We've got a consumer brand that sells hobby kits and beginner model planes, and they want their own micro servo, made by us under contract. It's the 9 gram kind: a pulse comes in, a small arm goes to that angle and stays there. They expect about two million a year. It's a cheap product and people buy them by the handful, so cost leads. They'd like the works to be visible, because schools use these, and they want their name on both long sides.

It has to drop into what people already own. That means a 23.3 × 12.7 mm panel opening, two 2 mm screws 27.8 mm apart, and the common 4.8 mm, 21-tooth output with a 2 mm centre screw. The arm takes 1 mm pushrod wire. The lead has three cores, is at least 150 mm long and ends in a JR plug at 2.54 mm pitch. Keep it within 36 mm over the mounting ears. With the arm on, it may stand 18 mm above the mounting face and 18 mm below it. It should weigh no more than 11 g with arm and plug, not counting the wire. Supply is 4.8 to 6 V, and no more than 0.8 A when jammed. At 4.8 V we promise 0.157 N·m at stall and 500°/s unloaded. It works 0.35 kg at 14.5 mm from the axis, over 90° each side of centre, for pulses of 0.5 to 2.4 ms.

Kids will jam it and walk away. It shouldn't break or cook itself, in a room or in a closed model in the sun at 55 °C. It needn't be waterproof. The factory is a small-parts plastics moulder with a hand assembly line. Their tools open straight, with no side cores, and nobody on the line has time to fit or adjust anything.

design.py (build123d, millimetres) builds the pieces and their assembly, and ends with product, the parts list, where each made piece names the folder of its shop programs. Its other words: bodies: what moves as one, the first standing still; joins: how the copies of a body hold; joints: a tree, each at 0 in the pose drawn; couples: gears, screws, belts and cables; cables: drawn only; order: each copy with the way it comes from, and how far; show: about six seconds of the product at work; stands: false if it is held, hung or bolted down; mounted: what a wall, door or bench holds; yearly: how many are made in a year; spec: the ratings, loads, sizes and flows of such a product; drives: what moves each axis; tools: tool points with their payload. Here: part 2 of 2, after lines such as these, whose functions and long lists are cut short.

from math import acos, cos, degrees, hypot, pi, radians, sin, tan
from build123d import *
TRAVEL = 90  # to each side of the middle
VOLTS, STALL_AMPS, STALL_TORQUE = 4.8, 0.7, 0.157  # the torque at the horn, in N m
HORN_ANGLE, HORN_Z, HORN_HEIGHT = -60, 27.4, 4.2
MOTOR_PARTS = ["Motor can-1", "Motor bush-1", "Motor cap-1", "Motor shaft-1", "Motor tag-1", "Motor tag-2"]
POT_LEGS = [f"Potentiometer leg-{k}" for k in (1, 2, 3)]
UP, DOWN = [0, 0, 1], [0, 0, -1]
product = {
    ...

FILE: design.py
    "order": [
        {"put": ["Middle case-1"]},
        {"put": ["Gear pin-1"], "from": UP, "travel": 8},
        # Potentiometer and motor go in one by one, each pushed home on its own body
        {"put": ["Potentiometer body-1", "Potentiometer rotor-1", "Potentiometer spindle-1", *POT_LEGS], "from": DOWN, "travel": 22},
        {"group": "motor", "steps": [
            {"put": MOTOR_PARTS},
            {"put": ["Motor pinion-1"], "from": UP, "travel": 5},
        ]},
        {"put": ["@motor"], "from": DOWN, "travel": 16},
        # Pin, spindle, journal and all teeth get silicone grease as the gears go on
        {"put": ["Gear A-1"], "from": UP, "travel": 12},
        {"put": ["Gear B-1"], "from": UP, "travel": 12},
        {"put": ["Gear C-1"], "from": UP, "travel": 10},
        # An anvil backs the spindle's lower end; its flat sets the stop tab to the middle of the track
        {"put": ["Output gear-1"], "from": UP, "travel": 8},
        {"put": ["Top cover-1"], "from": UP, "travel": 16},
        # The board, with U1 programmed, drops over tags and legs onto the motor, and is soldered where it lies
        {"put": ["Control board-1"], "from": DOWN, "travel": 5},
        {"put": ["Bottom cover-1"], "from": DOWN, "travel": 8},
        {"put": ["Case screw-1", "Case screw-2"], "from": DOWN, "travel": 24},
        {"put": ["Label-1"], "from": [0, -1, 0], "travel": 5},
        {"put": ["Label-2"], "from": [0, 1, 0], "travel": 5},
        {"put": ["Horn-1"], "from": UP, "travel": 6},
        # The lead comes with its plug crimped on, and is soldered to the board before that goes in
        {"put": ["Plug housing-1", "Plug contact-1", "Plug contact-2", "Plug contact-3"], "from": UP, "travel": 6},
    ],
    "show": [
        {"move": {"output": TRAVEL}, "seconds": 1},
        {"move": {"output": -TRAVEL}, "seconds": 2},
        {"move": {"output": -30}, "seconds": 0.7},
        {"move": {"output": 30}, "seconds": 0.7},
        {"move": {"output": 60}, "seconds": 0.6},
        {"move": {"output": 0}, "seconds": 1},
    ],
    # In use the case hangs in a panel's opening, screwed down by the top cover's two tabs, which take the horn's torque and load
    "stands": False,
    "mounted": ["Top cover-1"],
    "spec": {"grams": 9.8, "volts": VOLTS, "watts": round(VOLTS * STALL_AMPS, 1), "size": [None, None, HORN_Z + HORN_HEIGHT],
             "loads": [{"joint": "output", "newton_metres": STALL_TORQUE}]},
}
